**Background**

A line integrator builds packing lines for makers of deli salads. For one customer it needs a filling line that portions grated carrot and dressed salads into open tubs and passes them to an existing tray sealer. Salads change several times a day, and the room is hosed down after each shift. The integrator sets the line up on site and services it with spares from ordinary trade suppliers.

**Goals**

- Fill 40 tubs a minute with 600 ml each.
- Portions adjustable from 100 to 850 ml, repeating within 2 % at 600 ml.
- Hold 350 litres of salad, up to 300 kg.
- Leave no strands of salad hanging over the tub rims.
- Everything that touches salad strips for washing without tools.
- One person of up to 1,200 N can look into the salad store and rinse it.

**Constraints**

- Tubs: 138 x 118 mm at the rim, 84 mm high, in one lane. The sealer takes them 958 mm above the floor.
- An elevator drops the salad 3.2 m above the floor at the upstream end, in a stream 300 mm wide.
- Space with doors shut: 6.3 m along the lane, 4.0 m across it, 3.5 m high.
- Total mass up to 1.7 t. The line must arrive in sections.
- Chilled room at 4 °C, with oil, vinegar and daily hosing.
- Supply: 400 V three-phase, 20 A; compressed air at 6 bar.
- Hands must not reach moving parts; openings are judged by EN ISO 13857.
- Twelve lines a year. This is a middle-priced product: cost counts, but a stopped line costs the customer more.

# The design

**Six seconds for four tubs**

At 40 tubs a minute, a single spout has 1.5 s per tub. A 600 ml portion from an 82.6 mm bore needs 600 / 53.6 cm² = 112 mm of stroke. At 250 mm/s, filling and emptying take 0.9 s. Two valve turns of 0.2 s and two cuts of 0.1 s bring that to 1.5 s, which leaves no time to spare, so one spout loses. Four spouts have 6 s.

I plan 5.3 s: lower the head and turn the valves 0.6, open the cutter 0.3, dose 1.2, cut 0.3, raise and turn back 0.5, refill while the belt steps 2.0, settle 0.4. That gives 45 tubs a minute.

**Measuring salad that will not flow**

A timed screw alone would measure whatever density it happens to hold. A piston measures volume: 2 % of 600 ml is 2.2 mm of stroke, which a servo holds easily. Grated carrot will not fall reliably into a 50 mm port, so a screw pushes it in.

One screw over four cylinders is the cheaper layout. With the cylinders in a row at 150 mm, however, the outer ports would lie 225 mm off the middle, far outside a 265 mm barrel. I therefore use two equal units, 650 mm apart under one hopper. Each has one screw and two cylinders. The stroke is 178 mm, which gives 954 ml.

**Piston drive**

At an assumed 2.5 bar, two pistons need 2 x 5,359 mm² x 0.25 MPa = 2.7 kN. A 4.8 N·m servo on a 5 mm lead ball screw gives 4.8 x 2π x 0.9 / 0.005 = 5.4 kN, and 250 mm/s at 3,000 rpm. The drive is limited to 6 kN.

The yoke that joins the two rods is 20 mm plate. At its 40.4 mm hole, 3 kN x 75 mm on 29.6 x 20² / 6 mm³ gives 114 MPa, against 304's yield of about 210 MPa. If one hose alone blocks, that could double; unless the rods' guides prove to share it, the yoke must be 30 mm thick. The drive hangs under the deck, away from the salad. Two angular-contact bearings take the thrust.

**Screw and scraper**

The flight is 253 mm across with 80 mm pitch, in a barrel with four ribs that keep the salad from turning with it. A 2 kW servo with a 20:1 gearbox gives 120 N·m at 150 rpm. The peak is held to 190 N·m for the key's sake: 190 / 0.0125 = 15.2 kN on 3 x 48 mm is 106 MPa.

A scraper keeps each hopper neck moving. Its gearmotor gives 66 N·m, and 100 teeth on 18 raise that to about 330 N·m at 12 rpm after losses. The torque that carrot really asks of either drive must be tested. The scraper arm stands outside the flight's path, so the screw lifts out past it.

**One plug for two cylinders**

A single 80 mm plug of 316 with two T-ports switches both cylinders between hopper and hose. It turns in acetal blocks with 0.3 mm play. Cooling from 20 to 4 °C closes the bore by about 80 x 16 x 0.0001 = 0.13 mm, so the plug stays free.

An 80 mm air cylinder pulls with 2.8 kN on a 45 mm crank. At the ends of the turn the lever is 32 mm, which leaves 90 N·m. The cylinder's own ends are the stops.

**A clean cut over the rim**

Hoses lead to a head whose spouts stand 155 mm apart. The head comes down to 18 mm above the rims and lifts to 138 mm. Moving mass is about 50 kg, or 0.5 kN, against the lift's 1.5 kN.

Four separate shutters would need four actuators. One comb of hardened 420 with four bevelled holes needs one. A 50 mm cylinder gives at least 990 N, about 250 N a cut. The 80 mm stroke lets each blade cover its seal at both ends. Each spout has its own acetal block, so shrinkage does not add up along the head.

**Tubs that stop at the right place**

On a plain belt the tubs would drift against the spouts. A timing belt with welded cleats holds each tub at 155 mm pitch and steps 620 mm. Belt and 24 full tubs weigh about 33 kg. With friction of 0.3 and acceleration of 0.6 m/s² they need about 120 N. The gearmotor's 30 N·m gives 470 N at the pulley.

**A hopper that opens for washing**

The oval hopper narrows to two round necks. By sections at bottom, middle and top it holds about 450 litres to the brim. It tilts 75° on a hinge. A stay-put gas strut of 1,900 N acts 71 mm from the hinge, giving 135 N·m; the balance is to be tested. A bolt locks the hopper until both scrapers are parked.

A platform with a ladder and handrail gives the view in. A chute brings the salad from the elevator.

**Making twelve a year**

Twelve a year pays for no moulds or dies. Frames are sawn 304 tube, TIG welded. Plates and casings are laser-cut and folded, which asks for open corners where bends meet. Most parts in contact with salad are of 316 or acetal; the cutter is of 420. The hopper is four panels bent line by line into flats, because a skew cone is awkward to roll. Motors, drives, bearings, hinges, clamps and seals are bought.

**Cables, assembly and service**

The cables of the dosing and conveyor motors leave the cabinet through its floor and run inside the base. Lines for the head, the side doors and the operator box cross an arch of open trunking, which can be hosed. Sensor boxes on the deck and in the lane gather most of the local leads.

The base is welded with both dosing stands, then gets the screw bearings, pistons, valves, screws and hopper. Cage, cabinet, platform and chute bolt to it. The conveyor slides through the cage before its legs go on.

For washing, one star knob frees the fork under two cylinders. They drop out, and the pistons slide off T-slots. A wing screw frees the feed screw.

**Check against the brief**

The changes that washing and guarding still need are not yet in the model that follows, and both hold up its release.

- Rate: 45 tubs a minute by the drives' timing; flow through the 38.4 mm hoses to be tested.
- Portions: met for range, as 100 to 850 ml take 19 to 159 mm of the 178 mm stroke; the 2 % is to be tested, since packing of the salad decides it.
- Store: met for volume, about 450 litres against 350. The 300 kg load is to be tested.
- Clean cut: to be tested.
- Washing without tools: missed. Cylinders, pistons and feed screws comply. The valve plug's crank, the valve blocks, the feed blocks, the screw pots, the scrapers, the hose unions and the cutter's 16 screws need tools. Hand knobs or quick-release pins must replace the screws, and wing-nut clamps the unions; their tightness is to be tested at 5.6 bar, which the drive's 6 kN puts on two pistons when the hoses block, and at twice that for when only one does. The crank's guard must then open by hand too, and needs a safety switch.
- Access: the platform is designed for 1,200 N, about 70 MPa in a rung or a third of the yield, to be proof-loaded.
- Belt height: met, 958 mm. Tubs: lane and cleats suit an assumed foot of 110 x 90 mm, to be measured.
- Elevator: met for size. The chute is 366 mm wide inside, and its top edge is 3.15 m up. Whether every salad slides down its 27° slope is to be tested.
- Space: met with doors shut, 5.64 x 3.50 x 3.15 m. The side doors swing about 0.5 m further out.
- Mass: estimated at 1,330 kg, to be weighed. Sections: met, six: five bolt together, and the conveyor stands on its own legs.
- Cold and hosing: to be tested. Fits allow for 4 °C. Shell and door have openings for filters, which a warmer room would need. A jet would get in there, so welded plates close both and the walls shed the heat. I assume that the drives lose 5 % of 9 kW and the other gear 100 W, together 550 W. Over 4.5 m² of wall at 5.5 W/m²K that warms the inside by 22 K, to about 26 °C. Oil and vinegar: 316 and acetal stand them; the 420 cutter and the FKM and silicone seals must be soaked in both first, and changed if they suffer.
- Supply: about 9 kW, or 13 A at unity power factor, but 20 A at 0.65; the real current is to be measured, and chokes added if needed. Air: the cylinders are sized at the full 6 bar; line losses are to be measured.
- Guarding: missed. The tub openings leave 92 mm above the belt, and the moving head starts 220 mm inside, where the standard asks 850 mm. Each end needs a tunnel about 650 mm long before use. How it clears the adjustable rail, and how the gaps of up to 170 mm between skirts and beams and the opening of 195 x 170 mm under the returning belt are shut, has to be worked out. Under the side doors the cage would be open from the floor up to 725 mm, so a plate closes it from 120 mm up, like the end plates. Those reach up to the waist rail, because a 35 mm slot below it would ask 850 mm too. Each keeps only a notch of 40 x 32 mm, which the operator box's cables need at the near end; for that 200 mm is enough. The head would also lie within reach over the cage's top, 1.9 m up, so a sheet closes it. The gap between the cage and the dosing stands is still open at that height and needs a mesh cover; how it closes up to the hopper and yet lets it tilt has to be worked out. The base is open below its panels, which end 352 mm above the floor. From there a hand comes within about 0.5 m of the pistons' yokes, where the standard asks 850 mm again. Longer panels and a sheet between the lower rails must close it; how cables and water then get out has to be worked out. Above the deck the stands are open too: the pistons stop 54 mm above their rods' bearings, where a hand needs 100 mm, so interlocked covers must be added. The scrapers are within reach of the platform too: they pass 1.0 m from its 1.1 m high handrail, where the standard asks 1.4 m. A safety mat on the platform therefore stops the whole line while someone looks in.
- Cost: not costed; the parts list must be priced before release.
- Spares: motors, drives, bearings and O-rings are trade goods. Comb, belt, PTFE seals and acetal parts are made to order, so a set must be stocked.

Other trade-offs: the scraper cannot wipe the oval wall above the necks. The hoses hold salad that must be purged at a change; the buyer must be asked what loss is bearable. The conveyor legs stand 3.75 m apart; with 1.2 kN on each side beam, the beams alone would sag about 6 mm. The skirts and rails stiffen them, and the sag is to be measured.

design.py (build123d, millimetres) builds the pieces and their assembly, and ends with product, the parts list, where each made piece names the folder of its shop programs. Its other words: bodies: what moves as one, the first standing still; joins: how the copies of a body hold; joints: a tree, each at 0 in the pose drawn; stops: copies that meet at the end of a range; loops: pins that close a linkage; couples: gears, screws, belts and cables; cables: drawn only; order: each copy with the way it comes from, and how far; show: about six seconds of the product at work; carries: the load of its use; yearly: how many are made in a year; spec: the ratings, loads, sizes and flows of such a product; drives: what moves each axis; tools: tool points with their payload. Part 1 of 7:

FILE: design.py
"""Twin screw-and-piston doser for deli salads, with its guarded filling head and tub conveyor.

x runs across the lane toward the side doors, y along it toward the empty tubs, z up.
The origin is on the floor under the near right corner of the cage.
"""
import math
import re
from functools import cache, partial

from build123d import *


X, Y, Z = Vector(1, 0, 0), Vector(0, 1, 0), Vector(0, 0, 1)
CLEAR = {3: 3.4, 5: 5.5, 6: 6.6, 8: 9, 10: 11, 12: 13.5}  # clearance holes, ISO 273
PITCH = {3: 0.5, 5: 0.8, 6: 1, 8: 1.25, 10: 1.5, 12: 1.75, 14: 2, 16: 2}
SHEET, GUARD, GUARD_BEND = 2, 3, 4  # casing sheet (bent at 1 t), guard sheet and its bend radius
LIGHT_PLATE, PLATE, SEAM = 6, 10, 0.5  # SEAM: the gap that a rolled strip is welded over
POST, POST_WALL = 60, 3
BAR, BAR_WALL = 40, 2
SLAT, LIGHT_WALL = 30, 1.5  # light square tube; wall of the thin round tubes
ROD, ROD_THREAD = 25, 28  # ground bar of all shafts and rods, and the depth of its M10 threads
STAY, SPACER = 16, 20  # light round bars
LEG_Z, FOOT_PLATE = 130, 16
BUTTON_HOLE, GLAND_HOLE, SENSOR_HOLE = 22.5, 20.5, 12.5  # IEC 60947-5-1 buttons, M20 glands, M12 sensors
CLINCH_HOLE, RIVET_NUT = {5: 6.4, 6: 8.7}, 9  # holes for clinch nuts, and for the closed M6 rivet nuts in the tubes
JOINT_L, JOINT_PAD, JOINT_BOLTS = 100, 12, 72  # bolted joints between base, cage, platform, chute and conveyor, which travel apart

# Cage
CAGE_W, CAGE_L, CAGE_H = 920, 1110, 1905
MID_X, MID_Y = -CAGE_W / 2, CAGE_L / 2
POST_X, POST_Y = (-POST / 2, POST / 2 - CAGE_W), (POST / 2, CAGE_L - POST / 2)
SILL_Z, WAIST_Z, TOP_RAIL_Z = 220, 1190, CAGE_H - POST / 2
PLATE_X0, PLATE_X1 = 15 - CAGE_W, -15
PLATE_Z0, PLATE_SPLIT, PLATE_Z1 = 120, 809, 1163
LOWER_SCREW_Z, UPPER_SCREW_Z, SILL_SCREW_X = (225, 475, 720), (855, 1030), -680
TUB_GATE_X, TUB_GATE_Z = (-557, -250), 1050
BEAM_GATE_X, BEAM_GATE_Z = (-660, -56), 968
RETURN_GATE_X, RETURN_GATE_Z = (-450, -255), 652
SHUTTER_X, SHUTTER_Z, SHUTTER_SCREW_Z = (-625, -193), (1052, 1164), 1104
SHUTTER_SCREWS = [(x, SHUTTER_SCREW_Z) for x in (SHUTTER_X[0] + 23, SHUTTER_X[1] - 23)]
WINDOW_Z = (WAIST_Z + CAGE_H - POST / 2) / 2
WINDOW_W, WINDOW_H, LUG = CAGE_W - 2 * POST, TOP_RAIL_Z - WAIST_Z - POST, 40
WINDOW_SCREWS = [(i * (WINDOW_W - LUG) / 2, k * (WINDOW_H - LUG) / 2) for i in (-1, 0, 1) for k in (-1, 0, 1) if i or k]
WIRE, MESH_GAP, TAB = 3, 8, 22

# Doors
DOOR_H, DOOR_GAP = 1180, 2
SIDE_DOOR_W, SIDE_DOOR_Z = 552, CAGE_H - DOOR_H
NARROW_W, NARROW_Z, NARROW_BAR = 445, 670, 400
NARROW_X = -CAGE_W - DOOR_GAP - NARROW_W
KNUCKLE, KNUCKLE_H = 12, 30
HINGE_PIN, HINGE_PLAY, PIN_KNURL = 8, 0.5, 12  # each door is shut in between the frame's halves of its two hinges, so that none lifts off
SIDE_HINGE_Z, NARROW_HINGE_Z = (820, 1805), (760, 1805)
SIDE_LOCK_Z, LAP_Z = 920, 1785
LOCK_GRIP, CAM_L, CAM_W, CAM_T = BAR + DOOR_GAP + PLATE, 85, 30, 6  # the cams turn behind keepers on the frame
CAM_RAMP = 20  # degrees; it draws a door in by 3
FLAG_W, FLAG_H, FLAG_X, FLAG_GAP = 70, 34, 5, 4  # upright flags before the faces of the door switches

# Lane and conveyor
LANE, TUB_PITCH, FIRST_TUB_Y = -390, 155, -1620
TUB_W, TUB_L, TUB_H, TUBS, FILLED = 138, 118, 84, 24, 13
BEAM_X, BEAM_Y = (-110, -610), (-2280, 2880)
WEB, WEB_H, WEB_Z = 6, 40, 902
TOP_TUBE, LOW_TUBE = 38, 25
TOP_TUBE_Z, LOW_TUBE_Z = WEB_Z + (WEB_H + TOP_TUBE) / 2, WEB_Z - (WEB_H + LOW_TUBE) / 2
BEAM_GAP = BEAM_X[0] - BEAM_X[1] - WEB
BAY, CROSS_Z = 750, 905
CROSS_Y = [-1925 + BAY * k for k in range(7)]
LEG_Y = (CROSS_Y[1], CROSS_Y[6])
BELT, BELT_W, BELT_Z, BED_W = 3, 100, 958, 60
BELT_PITCH, BELT_TOOTH, DRUM_TEETH = 20, 5, 20  # timing belt AT20
CLEAT, CLEAT_W, CLEAT_H, POCKET, POCKETS = 5, 50, 15, 98, 72  # two cleats hold the foot of each tub at the pitch of the spouts
DRUM, DRUM_W, DRUM_FLANGE = 124.5, 106, 129  # flanged pulleys at both ends
DRUM_WRAP = DRUM_TEETH * BELT_PITCH / 2
DRUM_SPAN = POCKETS * TUB_PITCH / 2 - DRUM_WRAP
DRUM_Y, DRUM_Z = (-2400, -2400 + DRUM_SPAN), BELT_Z - BELT - DRUM / 2
RETURN_Z, RETURN_W, RETURN_T = 2 * DRUM_Z - BELT_Z, 50, 4  # rails under the edges of the returning belt
SKIRT_OFF, SKIRT_Z, LEDGE_W, LEDGE_T = 90, (810, 962), 45, 8
SKIRT_KNOB_Y, SKIRT_KNOB_Z = (-1575, -475), 900
SLOT_PITCH = 50
END_PLATE, END_L, END_H, TAKE_UP, JACK_OFF, JACK_L = 10, 240, 134, 60, 85, 100
FLANGE_BOLTS, FLANGE_HOLE, FLANGE_FOOT, FLANGE_WASHER, HOUSING_R = 99, 16, 13, 2.5, 34  # two-bolt flange bearing UCFL205 with M14 bolts
GEARBOX_BOLTS = 108
NIP_GUARD_OFF, NIP_GUARD_L = 55, 200
LEG, LEG_IN, LEG_OUT, LEG_SLOPE, LEG_BEND, LEG_KNEE = 38, 35, 65, 13, 150, 630
LEG_TOP = CROSS_Z - SLAT / 2 - JOINT_PAD - PLATE
LEG_SCREWS = [(x, 821 - LEG_TOP) for x in (-37, 37)]
LOOP, LOOP_L, LOOP_H, LOOP_BEND = 22, 750, 165, 45
LOOP_Y = (-2035, 2460)
LOOP_Z = TOP_TUBE_Z + (TOP_TUBE + LOOP) / 2
HOOD_Z = LOOP_Z + LOOP_H - LOOP
BLOCK_Y, BLOCK_L, BLOCK_T, BLOCK_Z = (-1715, -678, 1930), 125, 30, (806, 906)
BEAD_RELIEF, HOOK_T, HOOK_SCREWS = (28, 11), 5, [(x, z) for x in (7.5, 22.5) for z in (818, 842)]
HOOK_END, BLOCK_FACE_SCREWS = (-262, 769), [(y, 846) for y in (-17, 17)]
WEB_PLUGS = ((-1576, 891), (-1311, 891), (-1280, 912), (-1145, 896), (-461, 891))  # screws that shut spare holes in the near web
HAND_ROD_D, HAND_ROD_BEND, HAND_ROD_OFF, HAND_ROD_Z = 12, 18, 47, 908
LINK_Y, LINK_X, LINK_L, LINK_ANGLE = (-1250, -830, 140, 1860), -185, 180, 51
LINK_PIN, LINK_SHOULDER, LINK_THREAD, RAIL_SWING = 8, 6.5, 7, (-5.7, 7.7)  # the near rail closes by 13 and opens by 20
LINK_Z, CARRIER_Z, POST_THREAD, PIVOT_POST_THREAD = SKIRT_Z[1] + LEDGE_T, 908, 26, 12
LANE_W, BEAD = 116, 10  # the rails stand 2 off the foot of a tub
LEDGE_OFF = (LANE_W + LEDGE_W) / 2
RAIL_STOP_OFF, RAIL_STOP_Y = 64, (-1000, 1500)  # two tabs meet the skirt when the rail is wide open, as the bead does when it is closed
BRACKET_L, BRACKET_HOLE, SENSOR_GAP = 70, 46, 2  # sensor brackets, and the gap before each inductive M12 sensor
PORTS_L, PORTS_W, PORTS_H, PORTS_X, PORTS_SCREWS = 144, 32, 25, [16 * (k - 3.5) for k in range(8)], (-80, 80)  # sensor boxes
DECK_PORTS, LANE_PORTS_Y = (-2060, MID_Y), 690
CORD_X, CORD_Z, CORD_Y = -62, 897, (-1110, -150, 1400, 2700)
JOINT_Y, BAND_W = -1198, 12

# Dosing units: x and y from the screw's axis, z from the floor
UNIT_X, UNIT_PITCH = -1620, 650
UNIT_Y = (MID_Y - UNIT_PITCH / 2, MID_Y + UNIT_PITCH / 2)
DECK_Z, DECK = 950, 10
CHAMBER_X, CHAMBER_Y = 70, (-75, 75)
BORE, STROKE, PORT, PIPE, PIPE_BORE = 82.6, 178, 50, 42.4, 38.4  # 950 cm3 a stroke
# Each cylinder stands up through the shelf on a fork. With the fork off it drops out of its socket, and slides out with its piston
BARREL_OD, CYLINDER_L, SPIGOT, SOCKET, COLLAR_D, COLLAR_H = 90, 195, 92, 12, 100, 12
FORK_X, FORK_W, CYLINDER_SEAL_Z = (49, 130), 266, 21
STEM_Z, T_NECK, T_HEAD, T_H = 1046, 12, 19, 8  # the T-slot in which a piston hangs on its rod
KNOB, KNOB_L, KNOB_THREAD = 32, 32, 24  # star knobs M8 on all that comes off for washing
PISTON_H, PISTON_SOCKET, PISTON_THREAD, PISTON_STUD = 45, 10, 24, 45
PORTION = 112  # stroke for 600 cm3
SHELF_Z, SHELF, SHELF_W = 1308, 15, 270
SHELF_LOW = SHELF_Z - SHELF
PLUG, PLUG_Z, PLUG_L = 80, 1370, 260.6
PLUG_PLAY, PLUG_END, PLUG_SEAT = 0.3, 94, (85.7, 4.6)  # acetal shrinks 0.12 on the plug at 4 C; O-rings 79 x 3.5
VALVE_L, VALVE_W, BLOCK_THREAD = 130, 110, 24
SEAL_SEAT, NOZZLE_SEAT, LIP_SEAT = (59, 2.4), (47, 2.4), (47, 16.4)  # for O-rings 52 x 3 and 40 x 3, and two lip seals 25 x 47 x 7
LEAD_IN, STEADY_BORE = 1, ROD + 0.2  # the feed block is the screw shaft's upper bearing
FEED_Z, FEED_H, FEED_X, FEED_W = 1420, 80, (-90, 135), 500
CHEEK, CHEEK_Z = 12, 1350
CHEEK_X = (FEED_X[0] - CHEEK, FEED_X[1])
TIE, TIE_Y, TIE_OUT = 45, (-215, 215), 80
TIE_SHANK = 42  # the bars pull out, which frees the plug for washing
TIE_Z = FEED_Z - TIE / 2 - 1  # clear of the feed block, whose load closes the port seals
COLUMN, COLUMN_WALL, COLUMN_Y, COLUMN_CAP, STAY_Y = 45, 2.5, (-232, 232), 31, (-195, 195)
STAY_X = CHEEK_X[1] + CHEEK + STAY / 2
VALVE_SCREWS = [(y + k, 1400) for y in CHAMBER_Y for k in (-38, 38)]
FEED_SCREWS = [(y, 1462) for y in (-150, 150)]
POT_BOLTS = [(x, y) for x in (-60, 60) for y in (-178, 178)]
CRANK, CRANK_T, CRANK_SCREWS, CRANK_PINS, CRANK_PIN = 45, 20, (-17, 17), (-25, 25), 6
PIVOT, PIVOT_L, PIVOT_TAP, PIVOT_THREAD, EYE_W = 16, 25, 12, 18.4, 24  # shoulder screws ISO 7379
RAM_X, RAM_Y, RAM_Z = CHAMBER_X + CRANK * math.cos(math.pi / 4), -PLUG_L / 2 - CRANK_T - PIVOT_L / 2, 985
CRANK_PIN_Z = PLUG_Z - CRANK * math.sin(math.pi / 4)
RAM_STROKE = 2 * (PLUG_Z - CRANK_PIN_Z)
RAM_D, RAM_L, RAM_ROD, RAM_REEDS = 84, 180, 20, (86, 150)  # bore 80
CRANK_GUARD_X, CRANK_GUARD_Y, ROD_NOTCH, CRANK_GUARD_SCREWS = (10, 134), (-191, -135.5), (88, -176), ((21, -127), (39, -127))
OUTLET_RUN, OUTLET_BEND, OUTLET_ANGLE, UNION = 55, 55, 50, 60  # SMS 38 unions, Rd 60 x 1/6
YOKE_Z, YOKE = 721, 20  # the drive under the deck
PISTON_Z = SHELF_Z + SOCKET - 3 - STROKE - PISTON_H
DRIVE_Z, DRIVE_PLATE, HANGER_Y = 660, 15, (-125, 125)
LANTERN_H, MOTOR_BOLTS, MOTOR_SPIGOT, COUPLING_SCREW_Z = 112, 100, 80, (-86, -54)  # IEC 60072 flange FF100
COUPLING_SCREW_X = 17
LEAD, NUT_BOLTS, BUSH_BOLTS, SCRAPER_BOLTS = 5, 51, 64, 90  # ball nut DIN 69051
LIMIT_AT, YOKE_STOPS, STOP_THREAD = (CHAMBER_X, 95), ((22, 93), (-22, -93)), 18
TOP_LIMIT_AT, TOP_STOPS = (CHAMBER_X + 22, 45), ((-22, 45), (22, -45))
# One turned cartridge centres the screw's bearing in the shelf and carries the gearbox on a pilot
CARTRIDGE_FLANGE, CARTRIDGE_BOLTS, CARTRIDGE_WAIST, CARTRIDGE_BORE, CARTRIDGE_SPIGOT, PILOT = 102, 84, 68, 46, 64, 56
SCREW_GEARBOX, GEARBOX_Z, BELT_GEARBOX_L, CLAMP_RING = 122, DECK_Z + 20, 92, 20
CARTRIDGE_H = SHELF_LOW - GEARBOX_Z - SCREW_GEARBOX
BEARING, BEARING_W, BEARING_TOP, CLIP_GROOVE = 52, 20.6, SHELF_LOW + 3, (55, 2.15)  # bearing 3205-2RS and circlip DIN 472
INSERT_L = 36  # inserts of the flange bearings
COLLAR, COLLAR_L, COLLAR_NOSE, THRUST_PIN = 40, 28, (33, 3), 8
THRUST_Z = BEARING_TOP - BEARING_W - COLLAR_L
KEY_Z, KEY_L, KEY_H, KEYSEAT = 1030, 56, 7, 4  # DIN 6885
POT_Z, POT_FLOOR = FEED_Z + FEED_H, 15
BARREL, BARREL_WALL, NECK = 280, 7.5, 336
BARREL_SEAT = 273  # turned round, for the scraper's bush
RIB_W = 12  # ribs that keep the product from turning with the screw
STACK, STACK_Z, BED, BAND_H, BAND_T, COVER = 475, 1560, 12, 52.5, 4, 10
SEAL_GROOVE, RING_GROOVE = (365, 6.6, 3.9), (363.5, 4.8, 2.7)  # for O-rings 360 x 5 and 360 x 3.5, and a PTFE face seal
LIP, LIP_PRESS = 0.6, 0.5  # the lips of the PTFE seals, and how far they are drawn into the face that they wipe
GEAR_Z, GEAR_T, MODULE, RING_TEETH, PINION_TEETH = 1584, 20, 4, 100, 18
PINION_X, LOBE = -MODULE * (RING_TEETH + PINION_TEETH) / 2, 130
BACKLASH, KEY, KEY_DEPTH = 0.25, 8, 3.3  # keyway, DIN 6885
RING_BORE, RING_T, RING_FLOAT, THRUST_T, STUD_CIRCLE = 290, 19, 0.5, 20, 440
RING_Z = GEAR_Z + GEAR_T - RING_T
DRAIN, DRAIN_R, DRAIN_ANGLES = 8, 222, (65, 245)  # what passes a seal shows here
BUSH_COLLAR, BUSH_GLAND, BUSH_SEAL_Z = 295, 4.25, (11, 22.5)  # an O-ring of 5 on the barrel and a PTFE seal in the ring
STUD_TOP = GEAR_Z + GEAR_T + RING_FLOAT
COVER_Z = STACK_Z + BED + BAND_H
STACK_TOP = COVER_Z + COVER
STUD_ANGLES, CLAMP_ANGLES, CLAMP_THREAD = (20, 110, 200, 290), (225, 330), 8
PARK_R, PARK_ANGLE, FLAG_THREAD = 182, 141, 12  # a screw head under the ring passes the park switch
CORE, CORE_WALL, CORE_H, FLIGHT_W, FLIGHT_T, FLIGHT_PITCH, FLIGHT_TURNS = 133, 3, 225, 60, 6, 80, 2.5
HUB_Z, HUB, DOG = POT_Z + POT_FLOOR + 2, 15, 10
# Hub, core, sleeve and cap are welded shut; the cap is driven by a square on the shaft, above the seal in the hub
SLEEVE, AUGER_CAP, SQUARE, SHAFT_TAPER, HUB_SEAL = 32, 35, 21, (3, 5), (29.8, 7, 11)
SHAFT_Z = (GEARBOX_Z + 10, HUB_Z + CORE_H + AUGER_CAP - 1)
ARM_R, ARM_T, ARM_H, BLADE_T, BLADE_SCREWS = 135, 15, 330, 12, (30, 120, 210, 300)
ARM_FOOT, ARM_EAR, ARM_BOLTS, ARM_THREAD = 124, (20, 12), 108, 10  # the arm stands on the hardened ring by two ears, screwed into blind threads
ARM_SCREWS = [(-ARM_R - ARM_T / 2, y) for y in (-ARM_BOLTS / 2, ARM_BOLTS / 2)]

# Hopper
RIM_X, RIM_A, RIM_B, RIM_Z = -1830, 890, 410, 2345
FLANGE_D, FLANGE_T = 410, 20
NECK_Z = STACK_TOP + FLANGE_T
FACETS, FACET_BEND = 48, 60  # bump-bent facets in place of a rolled cone
HINGE_X, HINGE_Z, HINGE_OFF, HINGE_LUG, HINGE_POST, HINGE_BUSH, TILT = -1920, 1645, 50, 20, 15, 18, 75
POST_OFF = HINGE_OFF + 1.3
# Weight and strut both pass over the hinge at 39 degrees, so the strut balances the hopper all the way, and its friction holds it there
STRUT_FOOT, STRUT_EYE = (-1800, 985), (-1857, 1759)
STOP_AT, STOP_PIN, TAIL_L = (20, -90), 12, 105  # from the hinge
BOLT, BOLT_R, BOLT_IN, BOLT_STROKE, BOLT_DISC = 10, 52, 12, 14, 70  # a sprung bolt locks the hopper shut or open, and is drawn only with both scrapers parked
GRIP_X, GRIP_W, GRIP_SLOT = 150, 170, (120, 32)  # hand slot between the necks

# Base, platform and infeed
BASE_X, BASE_Y = (-2120, -1482), (-168, CAGE_L + 168)  # post centres
BASE_RAIL_Z = (SILL_Z, DECK_Z - DECK - POST / 2)
PANEL_Z, PANEL_SCREW_Z = 352, (400, 830)
DECK_WAY, DECK_HOLE = (-330, 110), 76  # cable way of each unit
MANIFOLD = 51
MANIFOLDS = ((-1420, -195, 1012), (-1560, -135, 1075))
STEP_Z, RAIL_Z, RAIL, RAIL_BEND = 1300, 2415, 33.7, 70
STEP_POSTS = ((-3300, -100), (-2910, -100), (-2820, 290), (-3300, 290))
RUNG_Z, STEP_BEAM_Z = (300, 550, 800, 1050, STEP_Z - SLAT / 2), (STEP_Z - SLAT / 2, 1900)  # ladder, deck frame and knee rail
TOE_L, TOE_H, TREAD_AT, TREAD_HOLE, TREAD_PITCH = 350, 110, (-3090, 95), 14, 40  # toe boards and drain holes
MAT_T, MAT_WAY, MAT_LEAD = 10, (-2950, 235), (-2820, 262)  # the safety mat's lead leaves through a drain hole and follows a post
DROP_Z, DROP_L, DROP_TAIL, DROP_SWING = 2120, 530, 15, 83.2  # a bar that falls shut over the ladder
CHUTE_X, CHUTE_W, CHUTE_H, CHUTE_L = -1895, 370, 220, 950
CHUTE_LIP, CHUTE_SLOPE, CHUTE_POST_Y, CHUTE_TOP = (900, 2520), 27, 1480, 2930  # its upper end

# Filling head: x and y from the middle of the lane in the cage
NOZZLE, NOZZLE_Y = 63.5, [(k - 1.5) * TUB_PITCH for k in range(4)]
KNIFE_Z, KNIFE, KNIFE_W, KNIFE_TIP, KNIFE_BACK, KNIFE_STROKE = 1160, 4, 92, 126, -120, 80
KNIFE_BEVEL, KNIFE_LUG, KNIFE_LUG_SCREWS, KNIFE_GROOVE = 35, 15, (-12, 12), (80, 4.8, 2.7)
HEAD_X, HEAD_L, HEAD_W, HEAD_BLOCK, HEAD_PLATE = (-85, 125), 604, 136, 40, 12
BLOCK_BOLTS = [(x, y) for x in (-65, 60) for y in (-56, 56)]
HEAD_BOLTS = [(x, y + k) for y in NOZZLE_Y for x, k in BLOCK_BOLTS]
HEAD_TOP = KNIFE_Z + HEAD_BLOCK + HEAD_PLATE
SPOUT, SPOUT_L, INLET_BEND = 68, 35, 55
KNIFE_RAM_Z, KNIFE_RAM_BOLTS, KNIFE_RAM_WH, KNIFE_RAM_END, KNIFE_REEDS = 1194, 46.5, 37, 32, (-45, -125)  # ISO 15552, bore 50, rod end M16 x 1.5
KNIFE_RAM_X = KNIFE_BACK - KNIFE_STROKE - KNIFE_RAM_WH
GUIDE_X, GUIDE_Y, GUIDE_L, LIFT = MID_X - LANE, (-310, 310), 840, (-55, 65)

# Mast
ROOF, ROOF_BEAM_X, MAST_H, MAST_BAR_Z = 10, (MID_X - 100, MID_X + 100), 730, 2290
MAST_W, MAST_D, MAST_X, MAST_WAY_Z = 180, 100, MID_X - 30, 2520
MAST_SHELF_Z = 2250
LIFT_BOLTS = 140  # the lift inside the mast
TOWER_AT, TOWER_ROD_AT, TOWER_Z = (-368, 22), (-405, 30), 2020
SWITCH_Y, SWITCH_BOLTS = (490, 620), 36
CABLE_RAIL, CABLE_RAIL_D, CABLE_RAIL_BEND = ((0, 0, 0), (0, 0, 48), (0, 330, 48), (0, 330, 0)), 8, 15

# Trunking: pivots in x and z
TRUNK_Y, TRUNK_W, TRUNK_H = -280, 120, 50
TRUNK = ((-1720, 2010), (-1390, 2010), (-990, 2500), (-865, 1910), (-25, 1910))
TRUNK_ARM_X, CABINET_ARM_X = (-855, -430, -15), (-1680, -1440)

# Operator box: x along its front, y into it, z up from its underside
BOX_AT, BOX_TURN, BOX_W, BOX_D, BOX_H = (-230, -266, 1340), 66, 370, 240, 400
BOX_ARM_TURN, BOX_POST_Z = 35, 1170  # the near upper plate slides in under the post
SELECTOR, RESET, START, FAULT, STOP = (-101, 127), (-101, 40), (2, 85), (101, 130), (101, 45)
SIDE_BUTTON = (72 - BOX_D / 2, 80)
SCREEN_W, SCREEN_H, SCREEN_Z = 260, 176, 275
VISOR_D, VISOR_H, PANE_W, PANE_T = 115, 230, 280, 4
PANE_SCREWS = ((-122, 383), (122, 383), (-152, 200), (152, 200))
LID_SCREWS = [(x, z) for x in (-168, 168) for z in (40, 360)]
BOX_SCREWS, BOX_WAYS = ((-130, -60), (130, -60), (-130, 60), (130, 60)), ((70, 52), (70, 0))  # the second way is the stop button's own
LEGEND_W, LEGEND_H = 27, 20
LID_GAP = 2  # foam of 3 under the lid

# Cabinet
CAB_X, CAB_W, CAB_Y, CAB_Z, CAB_LIP = -1755, 1000, (-675, -365), (345, 1945), 30
CAB_DOOR = 23
CAB_FACE = CAB_Y[0] - DOOR_GAP - CAB_DOOR
CAB_HINGE_Z = (560, 1730)
CAB_LOCK, CAB_LAMP, ISOLATOR = (-1350, 1170), (-1808, 1773), (-1835, 1217)
CAB_GRIP, CAB_CAM_L, CAB_CAM_RAMP, CAB_CAM_RISE = 30, 58, 10, 2  # a cam and two rods draw the door onto its gasket
RACK_R, RACK_W, LOCK_ROD, LOCK_ROD_L, LOCK_ROD_TIPS, ROD_GUIDE_Z = 16, 12, 10, 800, (1912, 378), (1850, 1270, 1070, 440)
CAB_FOOT_Y = (-640, -530, -430)  # screws into each bearer
CAB_BUTTON = (-637, 1230)
VENT, DOOR_VENT, WALL_VENT = 177, (-1812, 550), (-509, 1700)  # openings for the filters of a warmer room, here welded shut
DOOR_FRAME, DOOR_FRAME_IN, GASKET = 18, 10, 7  # gasket on a frame in the door
LOOM_Y, LOOM_OFF, LOOM_CLAMP_Z = -620, 18, (880, 1100, 1500)  # the door's leads on the left wall
CAB_EYES = [(CAB_X + i * 450, y) for i in (-1, 1) for y in (-640,)]
BACKPLATE_Y, BACKPLATE_T, BACKPLATE_W, BACKPLATE_Z = -397, 8, 880, (420, 1850)  # from here on the inside of the cabinet
BACKPLATE_SCREWS = [(CAB_X + i * 415, z) for i in (-1, 1) for z in (450, 1820)]
STUD_L, STUD_PILOT, STUD_TAP = CAB_Y[1] - SHEET - BACKPLATE_Y - BACKPLATE_T, 18, 14
SERVO_X, INVERTER_X, DRIVES_Z, DRIVE_EARS = (-2060, -1980, -1900, -1820, -1740), (-1650, -1565, -1410), 1670, 135
DIN_Z, DIN_L, DUCT_Z, DIN_SCREW_X = (1300, 1000, 760), 760, (1450, 1150, 875), (CAB_X - 360, CAB_X + 360)
DUCT_SLOT = 40
AIR_UNIT_AT, ISLAND_AT, AIR_EARS = (-2020, 560), (-1690, 560), 95
BOARD_AT, BOARD_W, BOARD_H, BOARD_HOLES, BOARD_OFF = (-1420, 560), 100, 70, (92, 62), 10
BOARD_T, SENSOR_TERMINALS = 1.6, [17 * k for k in range(-2, 3)]
POWER_Y, AIR_Y, MAINS_X, AIR_X = -560, -490, -2225, -2190
ISLAND_PORTS = [ISLAND_AT[0] + 36 * (k - 2.5) for k in range(6)]
BELT_GLAND_X, GUARD_GLAND_X, SENSOR_GLAND_X, PORTS_GLAND_X = -1605, -1625, -1535, -1580
FLOOR_GLANDS = [(x, POWER_Y) for x in (*SERVO_X[:4], *INVERTER_X[:2], BELT_GLAND_X, MAINS_X)] + [(x, AIR_Y) for x in (*ISLAND_PORTS[:4], AIR_X, GUARD_GLAND_X, SENSOR_GLAND_X, PORTS_GLAND_X)]
EARTH_STUD, DOOR_STUD_Z = (-1330, -440), 850
BACK_GLANDS = [(-1790 - 36 * k, 1895) for k in range(9)]


# ---------------------------------------------------------------- features
def at(x, y, z, up=Z, along=None):
    """A place whose z points along up. With up -Y a sketch reads (x, z), with up X (y, z)."""
    return Location(Plane((x, y, z), x_dir=along or (Y if abs(up.X) > 0.9 else X), z_dir=up))


def polar(r, degrees):
    return r * math.cos(math.radians(degrees)), r * math.sin(math.radians(degrees))


def circle_of(d, x=0, y=0, start=45):
    """Four places on a bolt circle."""
    return [(x + u, y + v) for u, v in (polar(d / 2, start + 90 * k) for k in range(4))]


def holes(d, *points):
    with Locations(*points):
        Circle(d / 2, mode=Mode.SUBTRACT)


def field(xs, ys, r=0, mode=Mode.ADD):
    """A rectangle between two x and two y, with corner radius r."""
    with Locations((sum(xs) / 2, sum(ys) / 2)):
        w, h = abs(xs[1] - xs[0]), abs(ys[1] - ys[0])
        RectangleRounded(w, h, r, mode=mode) if r else Rectangle(w, h, mode=mode)


def outline(*points, mode=Mode.ADD):
    turn = sum(a[0] * b[1] - a[1] * b[0] for a, b in zip(points, points[1:] + points[:1]))
    Polygon(*(points if turn > 0 else points[::-1]), align=None, mode=mode)


def block(xs, ys, zs, mode=Mode.ADD):
    with Locations((min(xs), min(ys), min(zs))):
        Box(*(abs(b - a) for a, b in (xs, ys, zs)), align=Align.MIN, mode=mode)


def both(size):
    return -size / 2, size / 2


def boss(d, height, *places):
    """Round bosses that stand on the places."""
    with Locations(*places or [(0, 0, 0)]):
        Cylinder(d / 2, height, align=(Align.CENTER, Align.CENTER, Align.MIN))


def drill(d, depth, *places):
    """Holes that go down from the places."""
    with Locations(*places):
        Cylinder(d / 2, depth, align=(Align.CENTER, Align.CENTER, Align.MAX), mode=Mode.SUBTRACT)


def lead_in(d, *places):
    """Chamfers at the mouths of bores."""
    with Locations(*places):
        Cone(d / 2, d / 2 + LEAD_IN, LEAD_IN, align=(Align.CENTER, Align.CENTER, Align.MAX), mode=Mode.SUBTRACT)


def countersink(d, *places):
    """Seats for ISO 10642 heads."""
    with Locations(*places):
        Cone(d / 2, 1.12 * d, 0.62 * d, align=(Align.CENTER, Align.CENTER, Align.MAX), mode=Mode.SUBTRACT)


def box_tube(w, h, wall):
    with BuildSketch(mode=Mode.PRIVATE) as section:
        RectangleRounded(w, h, wall + 1)
        RectangleRounded(w - 2 * wall, h - 2 * wall, 1, mode=Mode.SUBTRACT)
    return section.sketch


def annulus(d, bore=0):
    with BuildSketch(mode=Mode.PRIVATE) as section:
        Circle(d / 2)
        if bore:
            holes(bore, (0, 0))
    return section.sketch


def half_section(*points):
    """The section (r, z) of a turned piece."""
    with BuildSketch(Plane.XZ, mode=Mode.PRIVATE) as section:
        outline(*points)
    return section.sketch


def folded(line, t=SHEET, r=SHEET, plane=Plane.XY):
    """The section of a sheet that is folded along this middle line, with inside radius r."""
    with BuildSketch(plane, mode=Mode.PRIVATE) as section:
        with BuildLine():
            FilletPolyline(*line, radius=r + t / 2)
        trace(line_width=t)
    return section.sketch


def gear(teeth):
    """Involute teeth of 20 degrees, one of them on +x."""
    pitch = MODULE * teeth / 2
    base, tip, root = pitch * math.cos(math.radians(20)), pitch + MODULE, pitch - 1.25 * MODULE
    involute = lambda r: math.tan(a := math.acos(min(base / r, 1))) - a
    half = lambda r: math.degrees((math.pi * MODULE / 2 - BACKLASH) / (2 * pitch) + involute(pitch) - involute(r))
    flank = (root + 0.25 * MODULE, pitch - 0.5 * MODULE, pitch, pitch + 0.5 * MODULE, tip)
    flank = [(root, half(root) + math.degrees(0.18 * MODULE / root)), *[(r, half(r)) for r in flank]]
    with BuildSketch(mode=Mode.PRIVATE) as wheel:
        outline(*[polar(r, 360 * k / teeth + side * angle) for k in range(teeth) for side in (-1, 1) for r, angle in flank[::-side]])
    return wheel.sketch


@cache
def square_tube(size, wall, length):
    with BuildPart() as tube:
        extrude(box_tube(size, size, wall), length)
    return tube.part


@cache
def round_stock(d, length, wall=0):
    with BuildPart() as stock:
        extrude(annulus(d, wall and d - 2 * wall), length)
    return stock.part


@cache
def flat_stock(w, h, length):
    with BuildPart() as stock:
        block(both(w), both(h), (0, length))
    return stock.part


@cache
def pad(w, h, t, r=0, hole=0):
    with BuildPart() as plate:
        with BuildSketch():
            field(both(w), both(h), r)
            if hole:
                holes(hole, (0, 0))
        extrude(amount=t)
    return plate.part


def tapped_rod(length, d=ROD, thread=10, depth=ROD_THREAD):
    with BuildPart() as rod:
        extrude(annulus(d), length)
        drill(thread, depth, at(0, 0, length), at(0, 0, 0, -Z))
    return rod.part


# ---------------------------------------------------------------- cage
def make_cage_post():
    with BuildPart() as post:
        extrude(box_tube(POST, POST, POST_WALL), CAGE_H - GUARD - LEG_Z)
        drill(RIVET_NUT, POST_WALL, *[at(0, -POST / 2, z - LEG_Z, -Y) for z in LOWER_SCREW_Z + UPPER_SCREW_Z])
    return post.part


def make_post_cap():
    return pad(POST, POST, GUARD, POST_WALL + 1)


def make_foot_plate():
    return pad(POST, POST, FOOT_PLATE, POST_WALL + 1, hole=16)


def make_cross_rail():
    return square_tube(POST, POST_WALL, CAGE_W - 2 * POST)


def make_sill():
    with BuildPart() as sill:
        extrude(box_tube(POST, POST, POST_WALL), CAGE_W - 2 * POST)
        drill(RIVET_NUT, POST_WALL, at(-POST / 2, 0, SILL_SCREW_X + CAGE_W - POST, -X))
    return sill.part


def make_side_rail():
    return square_tube(POST, POST_WALL, CAGE_L - 2 * POST)


def make_door_head_rail():
    with BuildPart() as rail:
        extrude(box_tube(POST, POST, POST_WALL), CAGE_L - 2 * POST)
        drill(RIVET_NUT, POST_WALL, *[at(0, -POST / 2, y + k - POST, -Y) for y in SWITCH_Y for k in both(SWITCH_BOLTS)])
    return rail.part


def make_door_sill():
    return square_tube(BAR, BAR_WALL, CAGE_L - 2 * POST)


def make_sill_plate():
    """Shuts the cage under the side doors."""
    return pad(CAGE_L - 2 * POST, SIDE_DOOR_Z - PLATE_Z0, GUARD)


KEEPER_H = SIDE_LOCK_Z - CAM_W / 2 - 7 - SIDE_DOOR_Z - BAR


def make_sill_keeper():
    """Stands on the sill; the side doors' cam turns behind it."""
    return pad(50, KEEPER_H, PLATE)


def make_window_lug():
    return pad(LUG, LUG, LIGHT_PLATE, hole=6)


def make_window_frame():
    w, h = WINDOW_W - 2 * LUG, WINDOW_H - 2 * LUG
    with BuildPart() as frame:
        with BuildSketch():
            field(both(WINDOW_W + 6), both(WINDOW_H + 8), 10)
            field(both(w), both(h), 4, Mode.SUBTRACT)
            with GridLocations(w, h / 4, 2, 4):  # tongues that the mesh is welded to
                Rectangle(28, 60)
            with GridLocations(w / 4, h, 4, 2):
                Rectangle(70, 28)
            holes(CLEAR[6], *WINDOW_SCREWS)
        extrude(amount=GUARD)
    return frame.part


def make_lower_plate():
    with BuildPart() as plate:
        with BuildSketch():
            field((PLATE_X0, PLATE_X1), (PLATE_Z0, PLATE_SPLIT - 1), 10)
            field(RETURN_GATE_X, (RETURN_GATE_Z, PLATE_Z1), 15, Mode.SUBTRACT)
            holes(CLEAR[6], (SILL_SCREW_X, SILL_Z), *[(x, z) for x in POST_X for z in LOWER_SCREW_Z])
        extrude(amount=GUARD)
    return plate.part


def make_upper_plate():
    with BuildPart() as plate:
        with BuildSketch():
            field((PLATE_X0, PLATE_X1), (PLATE_SPLIT + 1, PLATE_Z1), 10)
            field([sum(SHUTTER_X) / 2 + k for k in (-13, 27)], (WAIST_Z - POST / 2 - 32, PLATE_Z1 + 1), mode=Mode.SUBTRACT)  # for the operator box's cables
            field(TUB_GATE_X, (0, TUB_GATE_Z), 30, Mode.SUBTRACT)
            field(BEAM_GATE_X, (0, BEAM_GATE_Z), 30, Mode.SUBTRACT)
            holes(CLEAR[6], *[(x, z) for x in POST_X for z in UPPER_SCREW_Z])
            holes(CLINCH_HOLE[6], *SHUTTER_SCREWS)
        extrude(amount=GUARD)
    return plate.part


def make_shutter():
    low, top = SHUTTER_Z
    middle = sum(SHUTTER_X) / 2
    with BuildPart() as shutter:
        with BuildSketch():
            field(SHUTTER_X, SHUTTER_Z, 8)
            outline((middle - 62, top + 1), (middle - 38, top - 42), (middle + 38, top - 42), (middle + 62, top + 1), mode=Mode.SUBTRACT)
            with Locations(*[(x, z + 24) for x, z in SHUTTER_SCREWS]):
                SlotCenterToCenter(48, CLEAR[6], rotation=90, mode=Mode.SUBTRACT)
        extrude(amount=GUARD)
    return shutter.part


def make_kick_plate():
    return pad(NARROW_W, NARROW_Z - PLATE_Z0 - 5, GUARD, 8)


# ---------------------------------------------------------------- doors
def mitred(length):
    """Door tube with both ends at 45 degrees; its long side is -x."""
    with BuildPart() as tube:
        extrude(box_tube(BAR, BAR, BAR_WALL), length)
        split(bisect_by=Plane((-BAR / 2, 0, 0), z_dir=(-1, 0, 1)))
        split(bisect_by=Plane((-BAR / 2, 0, length), z_dir=(-1, 0, -1)))
    return tube.part


def make_door_stile():
    return mitred(DOOR_H)


def lock_stile(height):
    with BuildPart() as stile:
        add(mitred(DOOR_H))
        drill(20, BAR, at(0, BAR / 2, height, Y))
    return stile.part


def make_side_lock_stile():
    return lock_stile(SIDE_LOCK_Z - SIDE_DOOR_Z)


def make_narrow_lock_stile():
    return lock_stile(NARROW_BAR)


def make_side_door_rail():
    return mitred(SIDE_DOOR_W)


def make_side_door_bar():
    return square_tube(BAR, BAR_WALL, SIDE_DOOR_W - 2 * BAR)


def make_narrow_door_rail():
    return mitred(NARROW_W)


def make_narrow_door_bar():
    return square_tube(BAR, BAR_WALL, NARROW_W - 2 * BAR)


def make_mesh_tab():
    """Three more are stops: under the narrow door's cam, which opens upward, and under the near rail."""
    return pad(TAB, TAB, GUARD)


def make_door_lap():
    return pad(60, 42, GUARD, 5)


def make_door_flag():
    with BuildPart() as flag:
        with BuildSketch():
            field(both(FLAG_W), (0, FLAG_H))
            fillet(vertices().group_by(Axis.Y)[-1], 5)
        extrude(amount=GUARD)
    return flag.part


def lock_cam(length, ramp, rise):
    with BuildPart() as cam:
        with BuildSketch():
            field((-CAM_W / 2, length), both(CAM_W), 8)
            field(both(8.2), both(8.2), mode=Mode.SUBTRACT)
        extrude(amount=CAM_T)
        with BuildSketch(Plane.YZ):
            for edge in both(CAM_W):
                outline((edge, CAM_T - rise), (edge, CAM_T), (edge - math.copysign(rise / math.tan(math.radians(ramp)), edge), CAM_T))
        extrude(amount=length, both=True, mode=Mode.SUBTRACT)
    return cam.part


def make_lock_cam():
    return lock_cam(CAM_L, CAM_RAMP, CAM_T / 2)


def make_door_keeper():
    """Gusset on the deck, whose flange the narrow door's cam turns behind."""
    top = NARROW_Z + NARROW_BAR + 25 - DECK_Z
    with BuildPart() as keeper:
        extrude(folded([(0, -160), (0, LOCK_GRIP - GUARD / 2), (70, LOCK_GRIP - GUARD / 2)], GUARD, GUARD_BEND), top)
        with BuildSketch(Plane.YZ):
            outline((-161, 60), (-70, top), (-161, top))
        extrude(amount=GUARD, both=True, mode=Mode.SUBTRACT)
    return keeper.part


# ---------------------------------------------------------------- mast
def make_roof_plate():
    with BuildPart() as plate:
        with BuildSketch():
            field(both(240), both(700), 15)
            holes(ROD + 5, *[(0, y) for y in GUIDE_Y])
            field(both(74), both(74), 8, Mode.SUBTRACT)
            holes(6, *[(x, y) for x in both(BUSH_BOLTS) for y in GUIDE_Y])
            holes(8, *[(0, y) for y in both(LIFT_BOLTS)])
        extrude(amount=ROOF)
    return plate.part


def make_top_sheet():
    """Shuts the cage's top round the roof plate; cables pass it in grommets, and water through drain holes."""
    with BuildPart() as sheet:
        with BuildSketch():
            field((45 - CAGE_W, -46), (45, CAGE_L - 45), 5)
            field((MID_X - 122, MID_X + 122), (MID_Y - 352, MID_Y + 352), 12, Mode.SUBTRACT)
            holes(20, *TOP_WAYS)
            holes(TREAD_HOLE, *[(x, y) for x in (-725, -195) for y in (420, 690, 960)])
        extrude(amount=GUARD)
    return sheet.part


def make_mast_post():
    return square_tube(BAR, BAR_WALL, MAST_H)


def make_mast_column():
    with BuildPart() as column:
        extrude(box_tube(MAST_W, MAST_D, POST_WALL), MAST_H)
        drill(20, POST_WALL, at(MID_X - MAST_X, -MAST_D / 2, MAST_WAY_Z - CAGE_H - ROOF, -Y))
    return column.part


def make_mast_bar():
    return square_tube(SLAT, BAR_WALL, GUIDE_Y[1] - (BAR + MAST_D) / 2)


def make_mast_cap():
    with BuildPart() as cap:
        with BuildSketch():
            field(both(BAR + 10), both(2 * GUIDE_Y[1] + BAR + 10), 5)
            field((MAST_X - MID_X - MAST_W / 2 - 5, MAST_X - MID_X + MAST_W / 2 + 5), both(MAST_D + 10), 5)
        extrude(amount=GUARD)
    return cap.part


def make_mast_shelf():
    with BuildPart() as shelf:
        with BuildSketch():
            field(both(MAST_W), (-70, 30), 25)
            field(both(MAST_W), (0, 30), mode=Mode.SUBTRACT)
        extrude(amount=LIGHT_PLATE)
    return shelf.part


def make_mast_stay():
    return round_stock(STAY, MAST_SHELF_Z - CAGE_H - ROOF)


def make_tower_rod():
    return round_stock(STAY, 480)


def make_tower_shelf():
    rod = [a - b for a, b in zip(TOWER_ROD_AT, TOWER_AT)]
    with BuildPart() as shelf:
        with BuildSketch():
            field((-56, 24), both(52), 12)
            holes(BUTTON_HOLE, (0, 0))
            holes(STAY + 0.4, tuple(rod))
        extrude(amount=GUARD)
    return shelf.part


def make_cable_rail():
    with BuildPart() as rail:
        with BuildLine():
            FilletPolyline(*CABLE_RAIL, radius=CABLE_RAIL_BEND)
        sweep(annulus(CABLE_RAIL_D))
    return rail.part


# ---------------------------------------------------------------- trunking
def trunk_span(k):
    return math.dist(TRUNK[k], TRUNK[k + 1])


def trunk_side(k):
    """A side of the k-th run, from pivot to pivot, with a row of holes for cable ties."""
    length, last = round(trunk_span(k), 1), k == len(TRUNK) - 2
    with BuildPart() as side:
        with BuildSketch():
            with Locations((length / 2, 0)):
                SlotCenterToCenter(length, TRUNK_H)
            if last:
                field((length, length + TRUNK_H / 2), both(TRUNK_H))
            else:
                holes(CLEAR[6], (length, 0))
            if k:
                holes(CLEAR[6], (0, 0))
            holes(5, *[(x + dx, 12) for x in range(110, int(length) - 80, 170) for dx in (0, 30)])
        extrude(amount=GUARD)
    return side.part


def make_cabinet_run():
    return trunk_side(0)


def make_cabinet_riser():
    return trunk_side(1)


def make_cage_riser():
    return trunk_side(2)


def make_cage_run():
    return trunk_side(3)


def make_wide_rung():
    return pad(40, TRUNK_W - 2 * GUARD, GUARD)


def make_narrow_rung():
    return pad(40, TRUNK_W - 4 * GUARD, GUARD)


def make_trunk_arm():
    seat, tip = TRUNK[3][1] - TRUNK_H / 2 - TOP_RAIL_Z, TRUNK_Y - 14
    with BuildPart() as arm:
        with BuildSketch():
            outline((0, -25), (0, 25), (-120, 25), (-140, seat), (TRUNK_Y - 1, seat), (TRUNK_Y - 1, seat + 14), (tip, seat + 14), (tip, -12), (tip + 40, -25))
        extrude(amount=LIGHT_PLATE)
    return arm.part


def make_cabinet_arm():
    high = TRUNK[0][1] - TRUNK_H / 2 - CAB_Z[1]
    with BuildPart() as arm:
        with BuildSketch():
            outline((-420, 0), (-330, 0), (TRUNK_Y + TRUNK_W, high - 15), (TRUNK_Y + TRUNK_W, high), (-330, high), (-420, 8))
        extrude(amount=LIGHT_PLATE)
    return arm.part


# ---------------------------------------------------------------- operator box
BOX_ARM_L = -BOX_AT[1] / math.cos(math.radians(BOX_ARM_TURN)) - BAR / 2


def make_box_arm():
    with BuildPart() as arm:
        extrude(box_tube(BAR, BAR, BAR_WALL), BOX_ARM_L + BAR)
        split(bisect_by=Plane((0, 0, BOX_ARM_L), z_dir=(-math.tan(math.radians(BOX_ARM_TURN)), 0, -1)))
    return arm.part


def make_box_post():
    return square_tube(BAR, BAR_WALL, BOX_AT[2] - GUARD - LIGHT_PLATE - BOX_POST_Z)


def make_box_plate():
    """Spreads a lean on the box from the tray to the post."""
    with BuildPart() as plate:
        with BuildSketch():
            field(both(220), both(170), 15)
            holes(36, *BOX_WAYS)
        extrude(amount=LIGHT_PLATE)
    return plate.part


def make_bar_cap():
    return pad(BAR, BAR, GUARD, BAR_WALL + 1)


def make_box_tray():
    with BuildPart() as tray:
        line = [(-BOX_D / 2 - 6, -26), (-BOX_D / 2 - 6, -GUARD / 2), (BOX_D / 2 - 10, -GUARD / 2)]
        extrude(folded(line, GUARD, GUARD_BEND, Plane.YZ), BOX_W / 2, both=True)
        drill(CLEAR[5], GUARD, *BOX_SCREWS)
        drill(36, GUARD, *BOX_WAYS)
    return tray.part


def make_box_shell():
    w, d = (BOX_W - SHEET) / 2, (BOX_D - SHEET) / 2
    with BuildPart() as shell:
        line = [(CAB_LIP - w, d), (-w, d), (-w, -d), (w, -d), (w, d), (w - CAB_LIP, d)]
        extrude(folded(line, plane=Plane.XY.offset(SHEET)), BOX_H - 2 * SHEET, dir=Z)
        drill(BUTTON_HOLE, SHEET, *[at(x, -BOX_D / 2, z, -Y) for x, z in (SELECTOR, RESET, START, FAULT, STOP)], at(-BOX_W / 2, *SIDE_BUTTON, -X))
        block(both(SCREEN_W - 16), (-BOX_D, 0), (SCREEN_Z - SCREEN_H / 2 + 8, SCREEN_Z + SCREEN_H / 2 - 8), Mode.SUBTRACT)
        drill(CLINCH_HOLE[5], SHEET, *[at(x, BOX_D / 2, z, Y) for x, z in LID_SCREWS])
    return shell.part


def make_box_roof():
    with BuildPart() as roof:
        with BuildSketch():
            field(both(BOX_W), (-BOX_D / 2 - VISOR_D, BOX_D / 2), 2 * SHEET)
        extrude(amount=SHEET)
    return roof.part


def make_box_floor():
    with BuildPart() as floor:
        with BuildSketch():
            field(both(BOX_W), both(BOX_D), 2 * SHEET)
            holes(CLINCH_HOLE[5], *BOX_SCREWS)
            holes(GLAND_HOLE, *BOX_WAYS)
        extrude(amount=SHEET)
    return floor.part


def make_box_lid():
    with BuildPart() as lid:
        with BuildSketch():
            field(both(BOX_W), (0, BOX_H), 5)
            holes(CLEAR[5], *LID_SCREWS)
        extrude(amount=GUARD)
    return lid.part


def make_box_lip():
    return pad(BOX_W - SHEET - 2 * CAB_LIP, CAB_LIP - SHEET, SHEET)


def make_lid_gasket():
    with BuildPart() as gasket:
        with BuildSketch():
            field(both(BOX_W - 10), (5, BOX_H - 5), 5)
            field(both(BOX_W - 2 * CAB_LIP - 2), (CAB_LIP - 8, BOX_H - CAB_LIP + 8), 5, Mode.SUBTRACT)
            holes(15.5, *LID_SCREWS)
        extrude(amount=GUARD)
    return gasket.part


def make_visor():
    w, back = BOX_W / 2 - 6, -BOX_D / 2
    front = back - VISOR_D
    with BuildPart() as visor:
        line = [(-w, back), (-w, front + SHEET / 2), (w, front + SHEET / 2), (w, back)]
        extrude(folded(line, plane=Plane.XY.offset(BOX_H - VISOR_H)), VISOR_H - SHEET, dir=Z)
        with BuildSketch(Plane.XZ):
            field(both(PANE_W), (0, BOX_H - 28), 6)
        extrude(amount=BOX_D, mode=Mode.SUBTRACT)
        drill(CLEAR[5], SHEET, *[at(x, front, z, -Y) for x, z in PANE_SCREWS])
    return visor.part


def make_pane():
    with BuildPart() as pane:
        with BuildSketch():
            field(both(PANE_W + 50), (BOX_H - VISOR_H, BOX_H - 5), 5)
            holes(6, *PANE_SCREWS)
        extrude(amount=PANE_T)
    return pane.part


# ---------------------------------------------------------------- base
BASE_W, BASE_L, BEARER_L = BASE_X[1] - BASE_X[0], BASE_Y[1] - BASE_Y[0], BASE_Y[0] - POST / 2 - CAB_Y[0] - 15


def make_base_post():
    with BuildPart() as post:
        extrude(box_tube(POST, POST, POST_WALL), DECK_Z - DECK - LEG_Z)
        drill(RIVET_NUT, POST_WALL, *[at(*(way * (POST / 2) + Z * (z - LEG_Z)), way) for way in (X, -Y) for z in PANEL_SCREW_Z])
    return post.part


def make_base_long_rail():
    return square_tube(POST, POST_WALL, BASE_L - POST)


def make_base_end_rail():
    return square_tube(POST, POST_WALL, BASE_W - POST)


def make_base_tie():
    return square_tube(BAR, BAR_WALL, -CAGE_W - BASE_X[1] - POST / 2 - JOINT_PAD - PLATE)


def joint_plate(t, hole):
    with BuildPart() as plate:
        with BuildSketch():
            field(both(JOINT_L), both(BAR), 4)
            holes(hole, *[(x, 0) for x in both(JOINT_BOLTS)])
        extrude(amount=t)
    return plate.part


def make_joint_pad():
    return joint_plate(JOINT_PAD, 8)

def make_joint_flange():
    return joint_plate(PLATE, CLEAR[8])


def make_cabinet_bearer():
    with BuildPart() as bearer:
        extrude(box_tube(POST, POST, POST_WALL), BEARER_L)
        drill(RIVET_NUT, POST_WALL, *[at(0, POST / 2, BASE_Y[0] - POST / 2 - y, Y) for y in CAB_FOOT_Y])
    return bearer.part


def make_deck():
    with BuildPart() as deck:
        with BuildSketch():
            field((BASE_X[0] - POST / 2 - SHEET, BASE_X[1] + POST / 2 + SHEET), (BASE_Y[0] - POST / 2 - SHEET, BASE_Y[1] + POST / 2 + SHEET), 6)
            for y in UNIT_Y:
                x = UNIT_X + CHAMBER_X
                holes(ROD + 3, *[(x, y + k) for k in CHAMBER_Y])
                holes(6, *[(x + i, y + k) for i in both(BUSH_BOLTS) for k in CHAMBER_Y])
                holes(CLEAR[10], *[(x, y + k) for k in HANGER_Y])
                holes(12, (UNIT_X + TOP_LIMIT_AT[0], y + TOP_LIMIT_AT[1]))
                holes(DECK_HOLE, (UNIT_X + DECK_WAY[0], y + DECK_WAY[1]))
            holes(5, *[(DECK_PORTS[0], DECK_PORTS[1] + k) for k in PORTS_SCREWS])
        extrude(amount=DECK)
    return deck.part


def base_panel(span, top):
    with BuildPart() as panel:
        with BuildSketch():
            field(both(span + POST - 4), (PANEL_Z, top), 4)
            holes(CLEAR[6], *[(x, z) for x in both(span) for z in PANEL_SCREW_Z])
        extrude(amount=SHEET)
    return panel.part


def make_base_side_panel():
    return base_panel(BASE_L, DECK_Z - DECK)


def make_base_end_panel():
    return base_panel(BASE_W, DECK_Z - DECK - POST - 4)


def make_rinse_pipe():
    """A stub for a rinse hose."""
    return round_stock(MANIFOLD, 260, LIGHT_WALL)


def make_rinse_bracket():
    with BuildPart() as bracket:
        with BuildSketch():
            outline((-195, DECK_Z), (-90, DECK_Z), (-90, 1115), (-165, 1115), (-235, 1040), (-235, 985))
            holes(MANIFOLD + 0.4, *[(y, z) for _, y, z in MANIFOLDS])
        extrude(amount=LIGHT_PLATE)
    return bracket.part


# ---------------------------------------------------------------- platform and infeed chute
STEP_BEAM_L = STEP_POSTS[3][1] - STEP_POSTS[0][1] - BAR
STEP_SKEW = Vector(STEP_POSTS[2][0] - STEP_POSTS[1][0], STEP_BEAM_L)


def make_step_post():
    return square_tube(BAR, BAR_WALL, RAIL_Z - RAIL / 2 - GUARD - LEG_Z)


def make_step_foot_plate():
    return pad(BAR, BAR, FOOT_PLATE, BAR_WALL + 1, hole=16)


def make_step_deck():
    (x0, y0), _, (x1, y1), _ = STEP_POSTS
    with BuildPart() as deck:
        with BuildSketch():
            field((x0 - 35, x1 + 35), (y0 - 35, y1 + 35), 15)
            with Locations(*STEP_POSTS):
                RectangleRounded(BAR + 0.3, BAR + 0.3, BAR_WALL + 1, mode=Mode.SUBTRACT)
            with Locations(TREAD_AT), GridLocations(TREAD_PITCH, TREAD_PITCH, 8, 8):
                Circle(TREAD_HOLE / 2, mode=Mode.SUBTRACT)
        extrude(amount=LIGHT_PLATE)
    return deck.part


def make_toe_board():
    return pad(TOE_L, TOE_H, GUARD)


def make_safety_mat():
    """Fills the platform between posts and toe boards."""
    inset = BAR / 2 + 4
    (x0, y0), (x1, _), (x2, y2), _ = STEP_POSTS
    with BuildPart() as mat:
        with BuildSketch():
            outline((x0 + inset, y0 + inset), (x1 - inset, y0 + inset), (x2 - inset - 6, y2 - inset), (x0 + inset, y2 - inset))
        extrude(amount=MAT_T)
    return mat.part


def make_drop_bar():
    with BuildPart() as bar:
        extrude(annulus(EYE_W), DROP_L)
        drill(PIVOT + 0.2, EYE_W, at(0, EYE_W / 2, DROP_TAIL, Y))
    return bar.part


def make_bar_catch():
    """x = 0 on the post, y = 0 on the bar's middle."""
    near, far, seat = CRANK_T - 2, CRANK_T + PIVOT_L + 2, -EYE_W / 2
    with BuildPart() as catch:
        with BuildSketch():
            outline((0, seat - 35), (far + 12, seat - 15), (far + 12, 20), (far + 5, 20), (far, 5), (far, seat), (near, seat), (near, 5), (near - 5, 20), (0, 20))
        extrude(amount=PLATE)
    return catch.part


def make_step_rung():
    return square_tube(SLAT, BAR_WALL, STEP_POSTS[2][0] - STEP_POSTS[3][0] - BAR)
